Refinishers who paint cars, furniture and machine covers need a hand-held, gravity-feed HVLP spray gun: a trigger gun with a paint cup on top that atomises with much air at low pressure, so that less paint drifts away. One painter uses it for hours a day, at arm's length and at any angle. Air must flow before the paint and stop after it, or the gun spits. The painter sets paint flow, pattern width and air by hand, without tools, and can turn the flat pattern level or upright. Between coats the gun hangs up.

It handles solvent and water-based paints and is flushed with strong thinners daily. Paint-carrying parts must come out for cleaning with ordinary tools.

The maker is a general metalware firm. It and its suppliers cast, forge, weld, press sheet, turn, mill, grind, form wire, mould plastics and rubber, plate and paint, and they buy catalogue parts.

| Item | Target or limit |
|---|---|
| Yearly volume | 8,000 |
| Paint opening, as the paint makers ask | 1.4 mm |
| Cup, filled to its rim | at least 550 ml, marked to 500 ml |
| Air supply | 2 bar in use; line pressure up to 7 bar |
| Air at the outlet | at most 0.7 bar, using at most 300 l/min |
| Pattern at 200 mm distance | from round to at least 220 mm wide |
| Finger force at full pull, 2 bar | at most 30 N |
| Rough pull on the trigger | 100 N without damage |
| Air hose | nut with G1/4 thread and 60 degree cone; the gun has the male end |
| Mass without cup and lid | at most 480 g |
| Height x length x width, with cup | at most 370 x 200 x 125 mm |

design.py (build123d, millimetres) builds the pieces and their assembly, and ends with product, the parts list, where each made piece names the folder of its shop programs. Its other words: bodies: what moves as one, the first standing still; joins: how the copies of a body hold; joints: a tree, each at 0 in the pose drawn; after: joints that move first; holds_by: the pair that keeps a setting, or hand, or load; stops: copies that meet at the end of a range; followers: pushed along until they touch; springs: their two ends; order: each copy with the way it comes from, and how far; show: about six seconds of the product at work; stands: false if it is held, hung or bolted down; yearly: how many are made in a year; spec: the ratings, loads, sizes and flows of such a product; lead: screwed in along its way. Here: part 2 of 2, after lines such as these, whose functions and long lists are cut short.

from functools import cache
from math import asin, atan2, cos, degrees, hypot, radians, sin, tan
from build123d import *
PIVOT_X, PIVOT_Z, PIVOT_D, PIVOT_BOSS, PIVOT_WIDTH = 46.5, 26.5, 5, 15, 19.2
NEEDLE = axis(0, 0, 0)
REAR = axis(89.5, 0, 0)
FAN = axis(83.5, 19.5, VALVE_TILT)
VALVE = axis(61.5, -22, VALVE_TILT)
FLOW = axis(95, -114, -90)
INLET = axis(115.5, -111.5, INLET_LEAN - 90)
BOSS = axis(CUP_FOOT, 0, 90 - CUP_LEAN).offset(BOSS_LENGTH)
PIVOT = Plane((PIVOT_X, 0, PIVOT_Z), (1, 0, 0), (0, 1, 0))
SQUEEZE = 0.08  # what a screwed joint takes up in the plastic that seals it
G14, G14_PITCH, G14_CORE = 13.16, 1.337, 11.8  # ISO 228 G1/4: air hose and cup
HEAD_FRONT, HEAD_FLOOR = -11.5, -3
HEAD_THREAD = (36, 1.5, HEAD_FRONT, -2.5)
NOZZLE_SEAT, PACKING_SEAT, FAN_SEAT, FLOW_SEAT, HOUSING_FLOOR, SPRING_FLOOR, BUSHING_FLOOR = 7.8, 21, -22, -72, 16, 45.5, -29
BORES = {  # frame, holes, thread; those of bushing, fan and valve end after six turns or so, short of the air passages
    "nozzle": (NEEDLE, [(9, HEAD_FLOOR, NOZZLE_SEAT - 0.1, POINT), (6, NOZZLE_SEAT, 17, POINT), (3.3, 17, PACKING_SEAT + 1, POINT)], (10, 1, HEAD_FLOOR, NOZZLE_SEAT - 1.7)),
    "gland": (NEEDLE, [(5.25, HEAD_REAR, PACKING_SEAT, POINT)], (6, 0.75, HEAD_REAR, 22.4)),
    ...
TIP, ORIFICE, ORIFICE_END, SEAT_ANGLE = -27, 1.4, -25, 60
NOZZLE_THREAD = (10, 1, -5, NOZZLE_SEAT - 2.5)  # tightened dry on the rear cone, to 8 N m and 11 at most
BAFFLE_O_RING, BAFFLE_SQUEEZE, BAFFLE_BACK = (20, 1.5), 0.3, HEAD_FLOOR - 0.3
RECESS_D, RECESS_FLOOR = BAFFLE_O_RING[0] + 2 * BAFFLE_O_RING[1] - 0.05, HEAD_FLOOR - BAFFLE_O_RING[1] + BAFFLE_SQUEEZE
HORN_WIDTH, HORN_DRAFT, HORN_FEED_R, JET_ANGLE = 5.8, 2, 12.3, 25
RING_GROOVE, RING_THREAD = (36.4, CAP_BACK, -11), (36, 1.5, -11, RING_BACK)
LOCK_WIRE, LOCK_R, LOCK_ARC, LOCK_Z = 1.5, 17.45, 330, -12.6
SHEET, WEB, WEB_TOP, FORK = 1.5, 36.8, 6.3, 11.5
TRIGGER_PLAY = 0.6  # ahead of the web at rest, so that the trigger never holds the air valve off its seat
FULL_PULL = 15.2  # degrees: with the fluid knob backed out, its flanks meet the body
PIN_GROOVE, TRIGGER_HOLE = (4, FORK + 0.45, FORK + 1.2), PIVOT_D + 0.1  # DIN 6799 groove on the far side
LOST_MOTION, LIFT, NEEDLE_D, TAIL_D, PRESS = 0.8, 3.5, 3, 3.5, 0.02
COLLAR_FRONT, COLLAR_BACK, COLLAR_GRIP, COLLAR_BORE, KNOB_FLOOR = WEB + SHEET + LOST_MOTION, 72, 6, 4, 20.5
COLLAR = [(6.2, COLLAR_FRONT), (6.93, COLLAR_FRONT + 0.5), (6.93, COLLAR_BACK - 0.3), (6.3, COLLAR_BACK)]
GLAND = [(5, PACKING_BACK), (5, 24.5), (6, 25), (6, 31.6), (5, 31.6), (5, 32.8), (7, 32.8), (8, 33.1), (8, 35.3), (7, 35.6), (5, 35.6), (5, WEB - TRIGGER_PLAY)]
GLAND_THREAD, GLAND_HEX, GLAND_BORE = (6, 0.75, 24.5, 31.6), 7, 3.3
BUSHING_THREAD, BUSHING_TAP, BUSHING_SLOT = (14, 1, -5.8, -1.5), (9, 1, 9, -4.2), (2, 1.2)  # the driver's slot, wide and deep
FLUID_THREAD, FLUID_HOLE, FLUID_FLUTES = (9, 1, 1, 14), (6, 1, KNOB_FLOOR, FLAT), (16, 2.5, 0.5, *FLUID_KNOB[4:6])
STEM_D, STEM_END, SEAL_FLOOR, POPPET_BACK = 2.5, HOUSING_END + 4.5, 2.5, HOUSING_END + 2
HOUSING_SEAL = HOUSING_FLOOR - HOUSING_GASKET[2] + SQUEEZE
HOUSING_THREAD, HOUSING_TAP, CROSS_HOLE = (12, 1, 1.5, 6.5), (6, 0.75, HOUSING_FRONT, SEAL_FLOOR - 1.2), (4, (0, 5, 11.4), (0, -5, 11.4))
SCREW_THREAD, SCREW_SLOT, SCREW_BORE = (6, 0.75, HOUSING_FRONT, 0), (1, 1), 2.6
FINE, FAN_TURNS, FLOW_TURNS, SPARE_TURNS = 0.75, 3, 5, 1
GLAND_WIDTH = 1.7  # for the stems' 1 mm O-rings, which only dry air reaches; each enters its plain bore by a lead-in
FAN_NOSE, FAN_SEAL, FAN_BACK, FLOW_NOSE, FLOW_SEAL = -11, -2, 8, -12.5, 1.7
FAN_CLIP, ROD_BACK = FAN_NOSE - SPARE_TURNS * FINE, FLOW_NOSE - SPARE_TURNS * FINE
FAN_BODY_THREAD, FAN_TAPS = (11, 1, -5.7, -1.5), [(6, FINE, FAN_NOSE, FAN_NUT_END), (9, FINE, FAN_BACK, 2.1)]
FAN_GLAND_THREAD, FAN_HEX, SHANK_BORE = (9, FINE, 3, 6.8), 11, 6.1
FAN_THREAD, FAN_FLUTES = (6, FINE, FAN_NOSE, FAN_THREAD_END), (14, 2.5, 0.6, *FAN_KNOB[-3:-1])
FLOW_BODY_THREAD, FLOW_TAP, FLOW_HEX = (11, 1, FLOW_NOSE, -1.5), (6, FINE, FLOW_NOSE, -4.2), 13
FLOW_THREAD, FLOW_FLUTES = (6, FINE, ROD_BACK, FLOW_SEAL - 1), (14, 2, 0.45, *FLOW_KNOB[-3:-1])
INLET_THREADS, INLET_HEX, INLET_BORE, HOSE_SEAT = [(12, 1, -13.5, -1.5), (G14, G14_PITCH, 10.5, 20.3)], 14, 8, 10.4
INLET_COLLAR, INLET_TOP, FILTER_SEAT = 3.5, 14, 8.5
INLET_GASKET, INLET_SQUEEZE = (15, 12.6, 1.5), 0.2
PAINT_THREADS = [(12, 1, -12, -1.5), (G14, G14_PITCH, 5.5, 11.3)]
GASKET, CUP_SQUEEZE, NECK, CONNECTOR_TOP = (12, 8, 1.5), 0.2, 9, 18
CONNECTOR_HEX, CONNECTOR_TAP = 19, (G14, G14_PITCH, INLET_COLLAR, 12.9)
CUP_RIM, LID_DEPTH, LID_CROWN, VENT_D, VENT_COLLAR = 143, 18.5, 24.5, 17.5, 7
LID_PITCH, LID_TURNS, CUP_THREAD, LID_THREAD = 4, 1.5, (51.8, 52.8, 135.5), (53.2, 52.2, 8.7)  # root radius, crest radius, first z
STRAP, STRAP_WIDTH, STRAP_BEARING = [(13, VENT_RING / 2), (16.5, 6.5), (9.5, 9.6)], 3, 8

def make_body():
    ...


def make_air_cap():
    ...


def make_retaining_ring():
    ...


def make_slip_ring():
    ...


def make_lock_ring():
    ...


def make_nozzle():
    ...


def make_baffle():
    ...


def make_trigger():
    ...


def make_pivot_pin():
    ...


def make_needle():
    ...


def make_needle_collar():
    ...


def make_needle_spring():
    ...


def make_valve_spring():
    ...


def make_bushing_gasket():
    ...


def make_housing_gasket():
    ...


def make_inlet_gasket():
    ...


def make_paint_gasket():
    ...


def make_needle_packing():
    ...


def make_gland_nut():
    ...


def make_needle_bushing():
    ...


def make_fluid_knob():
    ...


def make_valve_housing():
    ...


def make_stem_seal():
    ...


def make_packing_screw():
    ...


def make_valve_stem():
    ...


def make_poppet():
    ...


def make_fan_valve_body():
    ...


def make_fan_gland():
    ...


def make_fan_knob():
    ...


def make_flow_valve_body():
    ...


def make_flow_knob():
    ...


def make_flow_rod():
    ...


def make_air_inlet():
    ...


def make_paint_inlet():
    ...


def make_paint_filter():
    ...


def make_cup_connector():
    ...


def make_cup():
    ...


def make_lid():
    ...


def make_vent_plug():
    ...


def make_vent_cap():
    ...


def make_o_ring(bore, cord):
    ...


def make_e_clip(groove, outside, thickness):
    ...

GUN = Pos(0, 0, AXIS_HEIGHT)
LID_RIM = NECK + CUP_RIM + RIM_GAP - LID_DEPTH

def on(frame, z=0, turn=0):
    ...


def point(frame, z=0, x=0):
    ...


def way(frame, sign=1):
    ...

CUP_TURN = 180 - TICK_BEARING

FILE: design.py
if __name__ == "__main__":
    assembly = Compound(children=[
        GUN * make_body(),  # Body-1
        on(NEEDLE) * make_baffle(),  # Baffle-1
        on(NEEDLE, (RECESS_FLOOR + HEAD_FLOOR) / 2) * make_o_ring(*BAFFLE_O_RING),  # Baffle O-ring-1
        on(NEEDLE) * make_nozzle(),  # Nozzle-1
        on(NEEDLE) * make_air_cap(),  # Air cap-1
        on(NEEDLE) * make_slip_ring(),  # Slip ring-1
        on(NEEDLE, LOCK_Z) * make_lock_ring(),  # Lock ring-1
        on(NEEDLE, 0, 4) * make_retaining_ring(),  # Retaining ring-1
        GUN * make_trigger(),  # Trigger-1
        on(PIVOT) * make_pivot_pin(),  # Pivot pin-1
        on(PIVOT, PIN_GROOVE[1] + 0.025) * make_e_clip(4, 9, 0.7),  # Pivot clip-1
        on(NEEDLE) * make_needle(),  # Needle-1
        on(NEEDLE) * make_needle_collar(),  # Needle collar-1
        on(NEEDLE) * make_needle_packing(),  # Needle packing-1
        on(NEEDLE) * make_gland_nut(),  # Gland nut-1
        on(NEEDLE, COLLAR_BACK) * make_needle_spring(),  # Needle spring-1
        on(REAR) * make_needle_bushing(),  # Needle bushing-1
        on(REAR, BUSHING_FLOOR - SQUEEZE / 2) * make_bushing_gasket(),  # Bushing gasket-1
        on(REAR) * make_fluid_knob(),  # Fluid knob-1
        on(VALVE, 0, 30) * make_valve_housing(),  # Valve housing-1
        on(VALVE, HOUSING_SEAL - SQUEEZE / 2) * make_housing_gasket(),  # Housing gasket-1
        on(VALVE) * make_stem_seal(),  # Stem seal-1
        on(VALVE) * make_packing_screw(),  # Packing screw-1
        on(VALVE) * make_valve_stem(),  # Valve stem-1
        on(VALVE) * make_poppet(),  # Poppet-1
        on(VALVE, POPPET_BACK) * make_valve_spring(),  # Valve spring-1
        on(FAN, 0, -20) * make_fan_valve_body(),  # Fan valve body-1
        on(FAN, FAN_SEAL + GLAND_WIDTH / 2) * make_o_ring(6, 1),  # Fan O-ring-1
        on(FAN, 0, 30) * make_fan_gland(),  # Fan gland-1
        on(FAN) * make_fan_knob(),  # Fan knob-1
        on(FAN, FAN_CLIP - 0.625) * make_e_clip(3.2, 7, 0.6),  # Fan clip-1
        on(FLOW, 0, 35) * make_flow_valve_body(),  # Flow valve body-1
        on(FLOW) * make_flow_knob(),  # Flow knob-1
        on(FLOW, FLOW_SEAL + GLAND_WIDTH / 2) * make_o_ring(4.5, 1),  # Flow O-ring-1
        on(FLOW) * make_flow_rod(),  # Flow rod-1
        on(INLET, 0, 10) * make_air_inlet(),  # Air inlet-1
        on(BOSS) * make_paint_inlet(),  # Paint inlet-1
        on(BOSS, -INLET_SQUEEZE / 2) * make_inlet_gasket(),  # Inlet gasket-1
        on(BOSS, INLET_TOP - CUP_SQUEEZE / 2) * make_paint_gasket(),  # Paint gasket-1
        on(BOSS) * make_paint_filter(),  # Paint filter-1
        on(BOSS, 0, CUP_TURN) * make_cup_connector(),  # Cup connector-1
        on(BOSS, NECK, CUP_TURN) * make_cup(),  # Cup-1
        on(BOSS, LID_RIM, CUP_TURN) * make_lid(),  # Lid-1
        on(BOSS, LID_RIM + LID_CROWN, -90) * make_vent_plug(),  # Vent plug-1
        on(BOSS, LID_RIM + LID_CROWN, 90 + STRAP_BEARING) * make_vent_cap(),  # Vent cap-1
    ])


def made(folder, material, finish, *threads, inside=(), **more):
    listed = [{"male": t not in inside, "d": t[0], "pitch": t[1], "from": [0, 0, t[2]], "to": [0, 0, t[3]]} for t in (*threads, *inside)]
    return {"folder": folder, "material": material, "finish": finish, **({"threads": listed} if listed else {}), **more}


def trigger_angle(lift):
    """Degrees of pull at which the web has drawn the collar's lower edge back by lift."""
    arm, gap = PIVOT_Z + COLLAR[0][0] / 2, PIVOT_X - COLLAR_FRONT - lift
    return degrees(asin((PIVOT_X - WEB - SHEET) / hypot(arm, gap)) - atan2(gap, arm))


def needle_lift(angle):
    return PIVOT_X - COLLAR_FRONT + (PIVOT_Z + COLLAR[0][0] / 2) * tan(radians(angle)) - (PIVOT_X - WEB - SHEET) / cos(radians(angle))


def screw(name, frame, pitch, turns, **more):
    return {"name": name, "type": "screw", "on": "gun", "moves": name, "at": point(frame), "axis": way(frame), "pitch": pitch,
            "range": [360 * n for n in turns], **more}


def put(copy, frame, sign=1, travel=40):
    return {"put": [copy], "from": way(frame, sign), "travel": travel}


def stretched(copy):
    return {"put": [copy], "in_place": "opened"}


ALUMINIUM, BRASS, STAINLESS, SPRING_WIRE = "aluminium 6061-T6", "brass C360", "stainless steel 303", "stainless steel 304"  # the wire is drawn spring-hard
SLATE, BLUE, NAVY = "#2b3548", "#1d3f5e anodised aluminium", "#0f2740 plastic"
PULL, SLACK = trigger_angle(LIFT), -degrees(TRIGGER_PLAY / (PIVOT_Z + GLAND[-1][0] / 2))
FULL_LIFT = needle_lift(FULL_PULL)
BACKED_OUT = {"fluid knob": 360 * (FULL_LIFT - LIFT) / FLUID_THREAD[1]}
BODY_THREADS = [{"male": t == HEAD_THREAD, "d": t[0], "pitch": t[1], "from": list(f.offset(t[2]).origin), "to": list(f.offset(t[3]).origin)}
                for f, _, t in [(NEEDLE, [], HEAD_THREAD), *BORES.values()]]

product = {
    "name": "Gravity-feed HVLP paint spray gun",
    "yearly": 8000,
    "pieces": {
        "Body": {**made("body", ALUMINIUM, SLATE + " matt anodised"), "threads": BODY_THREADS},
        "Baffle": made("baffle", "HDPE", "white plastic"),
        "Baffle O-ring": {"bought": "ORING 20x1.5", "material": "rubber FKM"},
        "Nozzle": made("nozzle", BRASS, "brass", NOZZLE_THREAD),
        "Air cap": made("air_cap", ALUMINIUM, "aluminium"),
        "Slip ring": made("slip_ring", "acetal (POM)", "white plastic"),
        "Lock ring": made("lock_ring", SPRING_WIRE, "stainless steel", flexible=True),
        "Retaining ring": made("retaining_ring", ALUMINIUM, BLUE, inside=[RING_THREAD]),
        "Trigger": made("trigger", "structural steel S355", SLATE + " paint"),  # its cold-forming grade S355MC, powder-coated
        "Pivot pin": made("pivot_pin", "stainless steel 304", "stainless steel"),
        "Pivot clip": {"bought": "DIN6799 4", "finish": "stainless steel"},
        "Needle": made("needle", STAINLESS, "stainless steel"),
        "Needle collar": made("needle_collar", STAINLESS, "stainless steel"),
        "Needle packing": made("needle_packing", "PTFE", "white plastic"),
        "Gland nut": made("gland_nut", BRASS, "nickel", GLAND_THREAD),
        "Needle spring": made("needle_spring", SPRING_WIRE, "stainless steel"),
        "Needle bushing": made("needle_bushing", ALUMINIUM, "#6a86a0 anodised aluminium", BUSHING_THREAD, inside=[BUSHING_TAP]),
        "Bushing gasket": made("bushing_gasket", "PTFE", "white plastic"),
        "Fluid knob": made("fluid_knob", ALUMINIUM, BLUE, FLUID_THREAD),
        "Valve housing": made("valve_housing", BRASS, "nickel", HOUSING_THREAD, inside=[HOUSING_TAP]),
        "Housing gasket": made("housing_gasket", "PTFE", "white plastic"),
        "Stem seal": made("stem_seal", "PTFE", "white plastic", flexible=True),
        "Packing screw": made("packing_screw", BRASS, "nickel", SCREW_THREAD),
        "Valve stem": made("valve_stem", STAINLESS, "stainless steel"),
        "Poppet": made("poppet", "HDPE", "white plastic"),
        "Valve spring": made("valve_spring", SPRING_WIRE, "stainless steel"),
        "Fan valve body": made("fan_valve_body", BRASS, "nickel", FAN_BODY_THREAD, inside=FAN_TAPS),
        "Fan O-ring": {"bought": "ORING 6x1", "material": "rubber FKM"},
        "Fan gland": made("fan_gland", ALUMINIUM, BLUE, FAN_GLAND_THREAD),
        "Fan knob": made("fan_knob", ALUMINIUM, BLUE, FAN_THREAD),
        "Fan clip": {"bought": "DIN6799 3.2", "finish": "stainless steel"},
        "Flow valve body": made("flow_valve_body", ALUMINIUM, "#6a86a0 anodised aluminium", FLOW_BODY_THREAD, inside=[FLOW_TAP]),
        "Flow knob": made("flow_knob", ALUMINIUM, BLUE, FLOW_THREAD),
        "Flow O-ring": {"bought": "ORING 4.5x1", "material": "rubber FKM"},
        "Flow rod": made("flow_rod", ALUMINIUM, "aluminium"),
        "Air inlet": made("air_inlet", ALUMINIUM, BLUE, *INLET_THREADS),
        "Paint inlet": made("paint_inlet", ALUMINIUM, BLUE, *PAINT_THREADS),
        "Inlet gasket": made("inlet_gasket", "PTFE", "white plastic", flexible=True),
        "Paint gasket": made("paint_gasket", "PTFE", "white plastic", flexible=True),
        "Paint filter": {"bought": "push-in paint strainer 8 x 26.5, nylon mesh 190 um", "material": "PA6", "finish": "white plastic", "grams": 0.5},
        "Cup connector": made("cup_connector", STAINLESS, "stainless steel", inside=[CONNECTOR_TAP]),
        "Cup": made("cup", "PA6", NAVY),
        "Lid": made("lid", "PA6", NAVY),
        "Vent plug": made("vent_plug", "LDPE", NAVY, flexible=True),
        "Vent cap": made("vent_cap", "LDPE", NAVY, flexible=True),
    },
    # The gland nut can be taken up by 1 mm to squeeze the packing
    "bodies": {"gun": ["Body-1"], "trigger": ["Trigger-1"], "needle": ["Needle-1", "Needle collar-1"], "air valve": ["Valve stem-1", "Poppet-1"],
               "fluid knob": ["Fluid knob-1"], "fan knob": ["Fan knob-1", "Fan clip-1"],
               "flow knob": ["Flow knob-1", "Flow O-ring-1", "Flow rod-1"], "ring": ["Retaining ring-1", "Slip ring-1", "Lock ring-1"],
               "air cap": ["Air cap-1"], "cup": ["Cup-1", "Cup connector-1", "Paint gasket-1"], "lid": ["Lid-1", "Vent plug-1", "Vent cap-1"]},
    "joins": [["Needle collar-1", "Needle-1", "press"], ["Poppet-1", "Valve stem-1", "press"], ["Flow rod-1", "Flow knob-1", "press"],
              ["Paint filter-1", "Paint inlet-1", "press"], ["Cup-1", "Cup connector-1", "overmould"], ["Baffle-1", "Nozzle-1", "press"],
              ["Vent plug-1", "Lid-1", "press"], ["Vent cap-1", "Vent plug-1", "press"], ["Paint gasket-1", "Cup connector-1", "snap"],
              # These are screwed in with anaerobic thread sealant, which seals and locks them
              *[[name + "-1", "Body-1", "glue"] for name in ("Air inlet", "Valve housing", "Needle bushing", "Fan valve body", "Flow valve body")]],
    "joints": [
        {"name": "trigger", "type": "hinge", "on": "gun", "moves": "trigger", "at": point(PIVOT), "axis": way(PIVOT, -1), "range": [SLACK, FULL_PULL],
         "after": BACKED_OUT, "holds_by": "hand"},
        {"name": "air valve", "type": "slide", "on": "gun", "moves": "air valve", "at": point(VALVE), "axis": way(VALVE), "range": [0, 13.3]},
        {"name": "needle", "type": "slide", "on": "gun", "moves": "needle", "at": point(NEEDLE), "axis": way(NEEDLE), "range": [0, FULL_LIFT], "after": BACKED_OUT},
        screw("fluid knob", REAR, FLUID_THREAD[1], (-LIFT / FLUID_THREAD[1], 13), holds_by=["Fluid knob-1", "Needle spring-1"], comes_out=True),
        screw("fan knob", FAN, FINE, (-FAN_TURNS, SPARE_TURNS), holds_by=["Fan O-ring-1", "Fan knob-1"]),
        screw("flow knob", FLOW, FINE, (-FLOW_TURNS, SPARE_TURNS), holds_by=["Flow O-ring-1", "Flow valve body-1"]),
        screw("ring", NEEDLE, RING_THREAD[1], (-6, 0), comes_out=True),
        {"name": "air cap", "type": "hinge", "on": "ring", "moves": "air cap", "at": point(NEEDLE), "axis": way(NEEDLE), "holds_by": ["Air cap-1", "Nozzle-1"]},
        screw("cup", BOSS, G14_PITCH, (0, 8), comes_out=True),
        screw("lid", BOSS, LID_PITCH, (0, 2), on="cup", comes_out=True),
    ],
    "followers": [{"joint": "air valve", "between": ["Valve stem-1", "Trigger-1"], "toward": -1},
                  {"joint": "needle", "between": ["Needle collar-1", "Trigger-1"], "toward": -1}],
    "stops": [{"joint": "trigger", "at": SLACK, "between": ["Trigger-1", "Gland nut-1"]},
              {"joint": "trigger", "at": FULL_PULL, "between": ["Trigger-1", "Body-1"]},
              {"joint": "air valve", "at": 0, "between": ["Poppet-1", "Valve housing-1"]},
              {"joint": "needle", "at": 0, "between": ["Needle-1", "Nozzle-1"]},
              {"joint": "needle", "at": FULL_LIFT, "between": ["Needle-1", "Fluid knob-1"]},
              {"joint": "fluid knob", "at": -360 * LIFT / FLUID_THREAD[1], "between": ["Fluid knob-1", "Needle-1"]},
              {"joint": "fan knob", "at": -360 * FAN_TURNS, "between": ["Fan knob-1", "Body-1"]},
              {"joint": "fan knob", "at": 360 * SPARE_TURNS, "between": ["Fan clip-1", "Fan valve body-1"]},
              {"joint": "flow knob", "at": -360 * FLOW_TURNS, "between": ["Flow rod-1", "Body-1"]},
              {"joint": "flow knob", "at": 360 * SPARE_TURNS, "between": ["Flow rod-1", "Flow valve body-1"]}],
    "springs": [{"copy": "Needle spring-1", "from": ["needle", point(NEEDLE, COLLAR_BACK)], "to": ["fluid knob", point(REAR, KNOB_FLOOR)]},
                {"copy": "Valve spring-1", "from": ["air valve", point(VALVE, POPPET_BACK)], "to": ["gun", point(VALVE, SPRING_FLOOR)]}],
    "order": [
        {"put": ["Body-1"]}, put("Air inlet-1", INLET),
        {"group": "paint inlet", "steps": [{"put": ["Paint inlet-1"]}, put("Inlet gasket-1", BOSS, -1)]}, put("@paint inlet", BOSS),
        {"group": "flow valve", "steps": [{"put": ["Flow knob-1"]}, stretched("Flow O-ring-1"), put("Flow valve body-1", FLOW, -1), put("Flow rod-1", FLOW, -1)]},
        put("@flow valve", FLOW, 1, 85),
        # Gland and O-ring go over the stem's thread while the ring is still free; only then does its bore close on it.
        {"group": "fan valve", "steps": [{"put": ["Fan knob-1"]}, put("Fan gland-1", FAN, -1), put("Fan O-ring-1", FAN, -1), put("Fan valve body-1", FAN, -1),
                                         {"put": ["Fan clip-1"], "from": [0, -1, 0], "travel": 15}]},
        put("@fan valve", FAN),
        {"group": "stem", "steps": [{"put": ["Valve stem-1"]}, put("Poppet-1", VALVE)]},
        {"group": "air valve", "steps": [{"put": ["Valve housing-1"]}, put("Stem seal-1", VALVE, -1), put("Packing screw-1", VALVE, -1),
                                         put("Housing gasket-1", VALVE), put("@stem", VALVE, 1, 50)]},
        put("Valve spring-1", VALVE, -1, 125), put("@air valve", VALVE, -1, 105),
        put("Needle packing-1", NEEDLE, 1, 110), {"put": ["Gland nut-1"], "path": [[8, 0, 0], [0, -30, 0]]},
        {"group": "bushing", "steps": [{"put": ["Needle bushing-1"]}, put("Bushing gasket-1", REAR, -1)]}, put("@bushing", REAR, 1, 60),
        {"group": "nozzle", "steps": [{"put": ["Nozzle-1"]}, put("Baffle-1", NEEDLE), put("Baffle O-ring-1", NEEDLE)]}, put("@nozzle", NEEDLE, -1),
        # The lock ring is squeezed shut to go in, and springs open in its groove
        {"group": "cap", "steps": [{"put": ["Retaining ring-1"]}, put("Slip ring-1", NEEDLE), put("Air cap-1", NEEDLE), stretched("Lock ring-1")]},
        put("@cap", NEEDLE, -1),
        {"put": ["Trigger-1"], "from": [0, 0, -1], "travel": 110}, put("Pivot pin-1", PIVOT, -1), {"put": ["Pivot clip-1"], "from": [-1, 0, 0], "travel": 15},
        {"group": "needle", "steps": [{"put": ["Needle-1"]}, put("Needle collar-1", NEEDLE, -1, 105)]}, put("@needle", NEEDLE, 1, 150),
        put("Needle spring-1", NEEDLE), put("Fluid knob-1", REAR), put("Paint filter-1", BOSS),
        # The cup is moulded over its connector
        {"group": "cup", "steps": [{"put": ["Cup connector-1"]}, put("Cup-1", BOSS), put("Paint gasket-1", BOSS, -1)]}, put("@cup", BOSS),
        {**put("Lid-1", BOSS, 1, 22), "lead": LID_PITCH, "at": point(BOSS)},
        {"group": "vent", "steps": [{"put": ["Vent plug-1"]}, stretched("Vent cap-1")]}, put("@vent", BOSS),
    ],
    "show": [{"move": {"flow knob": -360, "fan knob": -360}, "seconds": 1}, {"move": {"trigger": trigger_angle(0)}, "seconds": 0.6},
             {"move": {"trigger": PULL}, "seconds": 0.8}, {"move": {"trigger": 0}, "seconds": 0.7},
             {"move": {"ring": -45, "air cap": 45}, "seconds": 0.4}, {"move": {"air cap": 135}, "seconds": 0.6},
             {"move": {"ring": 0, "air cap": 90, "fluid knob": -360}, "seconds": 0.6}, {"move": {"trigger": trigger_angle(LIFT - 1)}, "seconds": 0.8},
             {"move": {"trigger": 0}, "seconds": 0.7}],
    "stands": False,
    "spec": {
        "size": [None, 112, 330],
        "mates": [["Air inlet-1", "G1/4"]],
        "work": [{"drive": "trigger", "by": "finger", "out": "needle", "travel": FULL_LIFT}],
        "loads": [{"in": "Body-1", "bar": 7}, {"joint": "trigger", "newtons": 100}],
        "flows": [{"of": "air", "bar": 2, "in": point(INLET, 18), "out": point(NEEDLE, TIP + 0.5, 1.6), "open": {"trigger": PULL}, "shut": {"trigger": 0}},
                  {"of": "air", "bar": 2, "in": point(INLET, 18), "out": point(NEEDLE, -25, HORN_FEED_R), "open": {"trigger": PULL},
                   "shut": {"trigger": PULL, "fan knob": -360 * FAN_TURNS}},
                  {"of": "air", "bar": 2, "in": point(INLET, 18), "out": point(VALVE, 33), "open": {"flow knob": 0}, "shut": {"flow knob": -360 * FLOW_TURNS}},
                  {"of": "paint", "bar": 0.02, "in": point(BOSS, 60), "out": point(NEEDLE, TIP + 0.1, 0.62), "open": {"trigger": PULL}, "shut": {"trigger": 0}, "bore": ORIFICE}],
    },
}
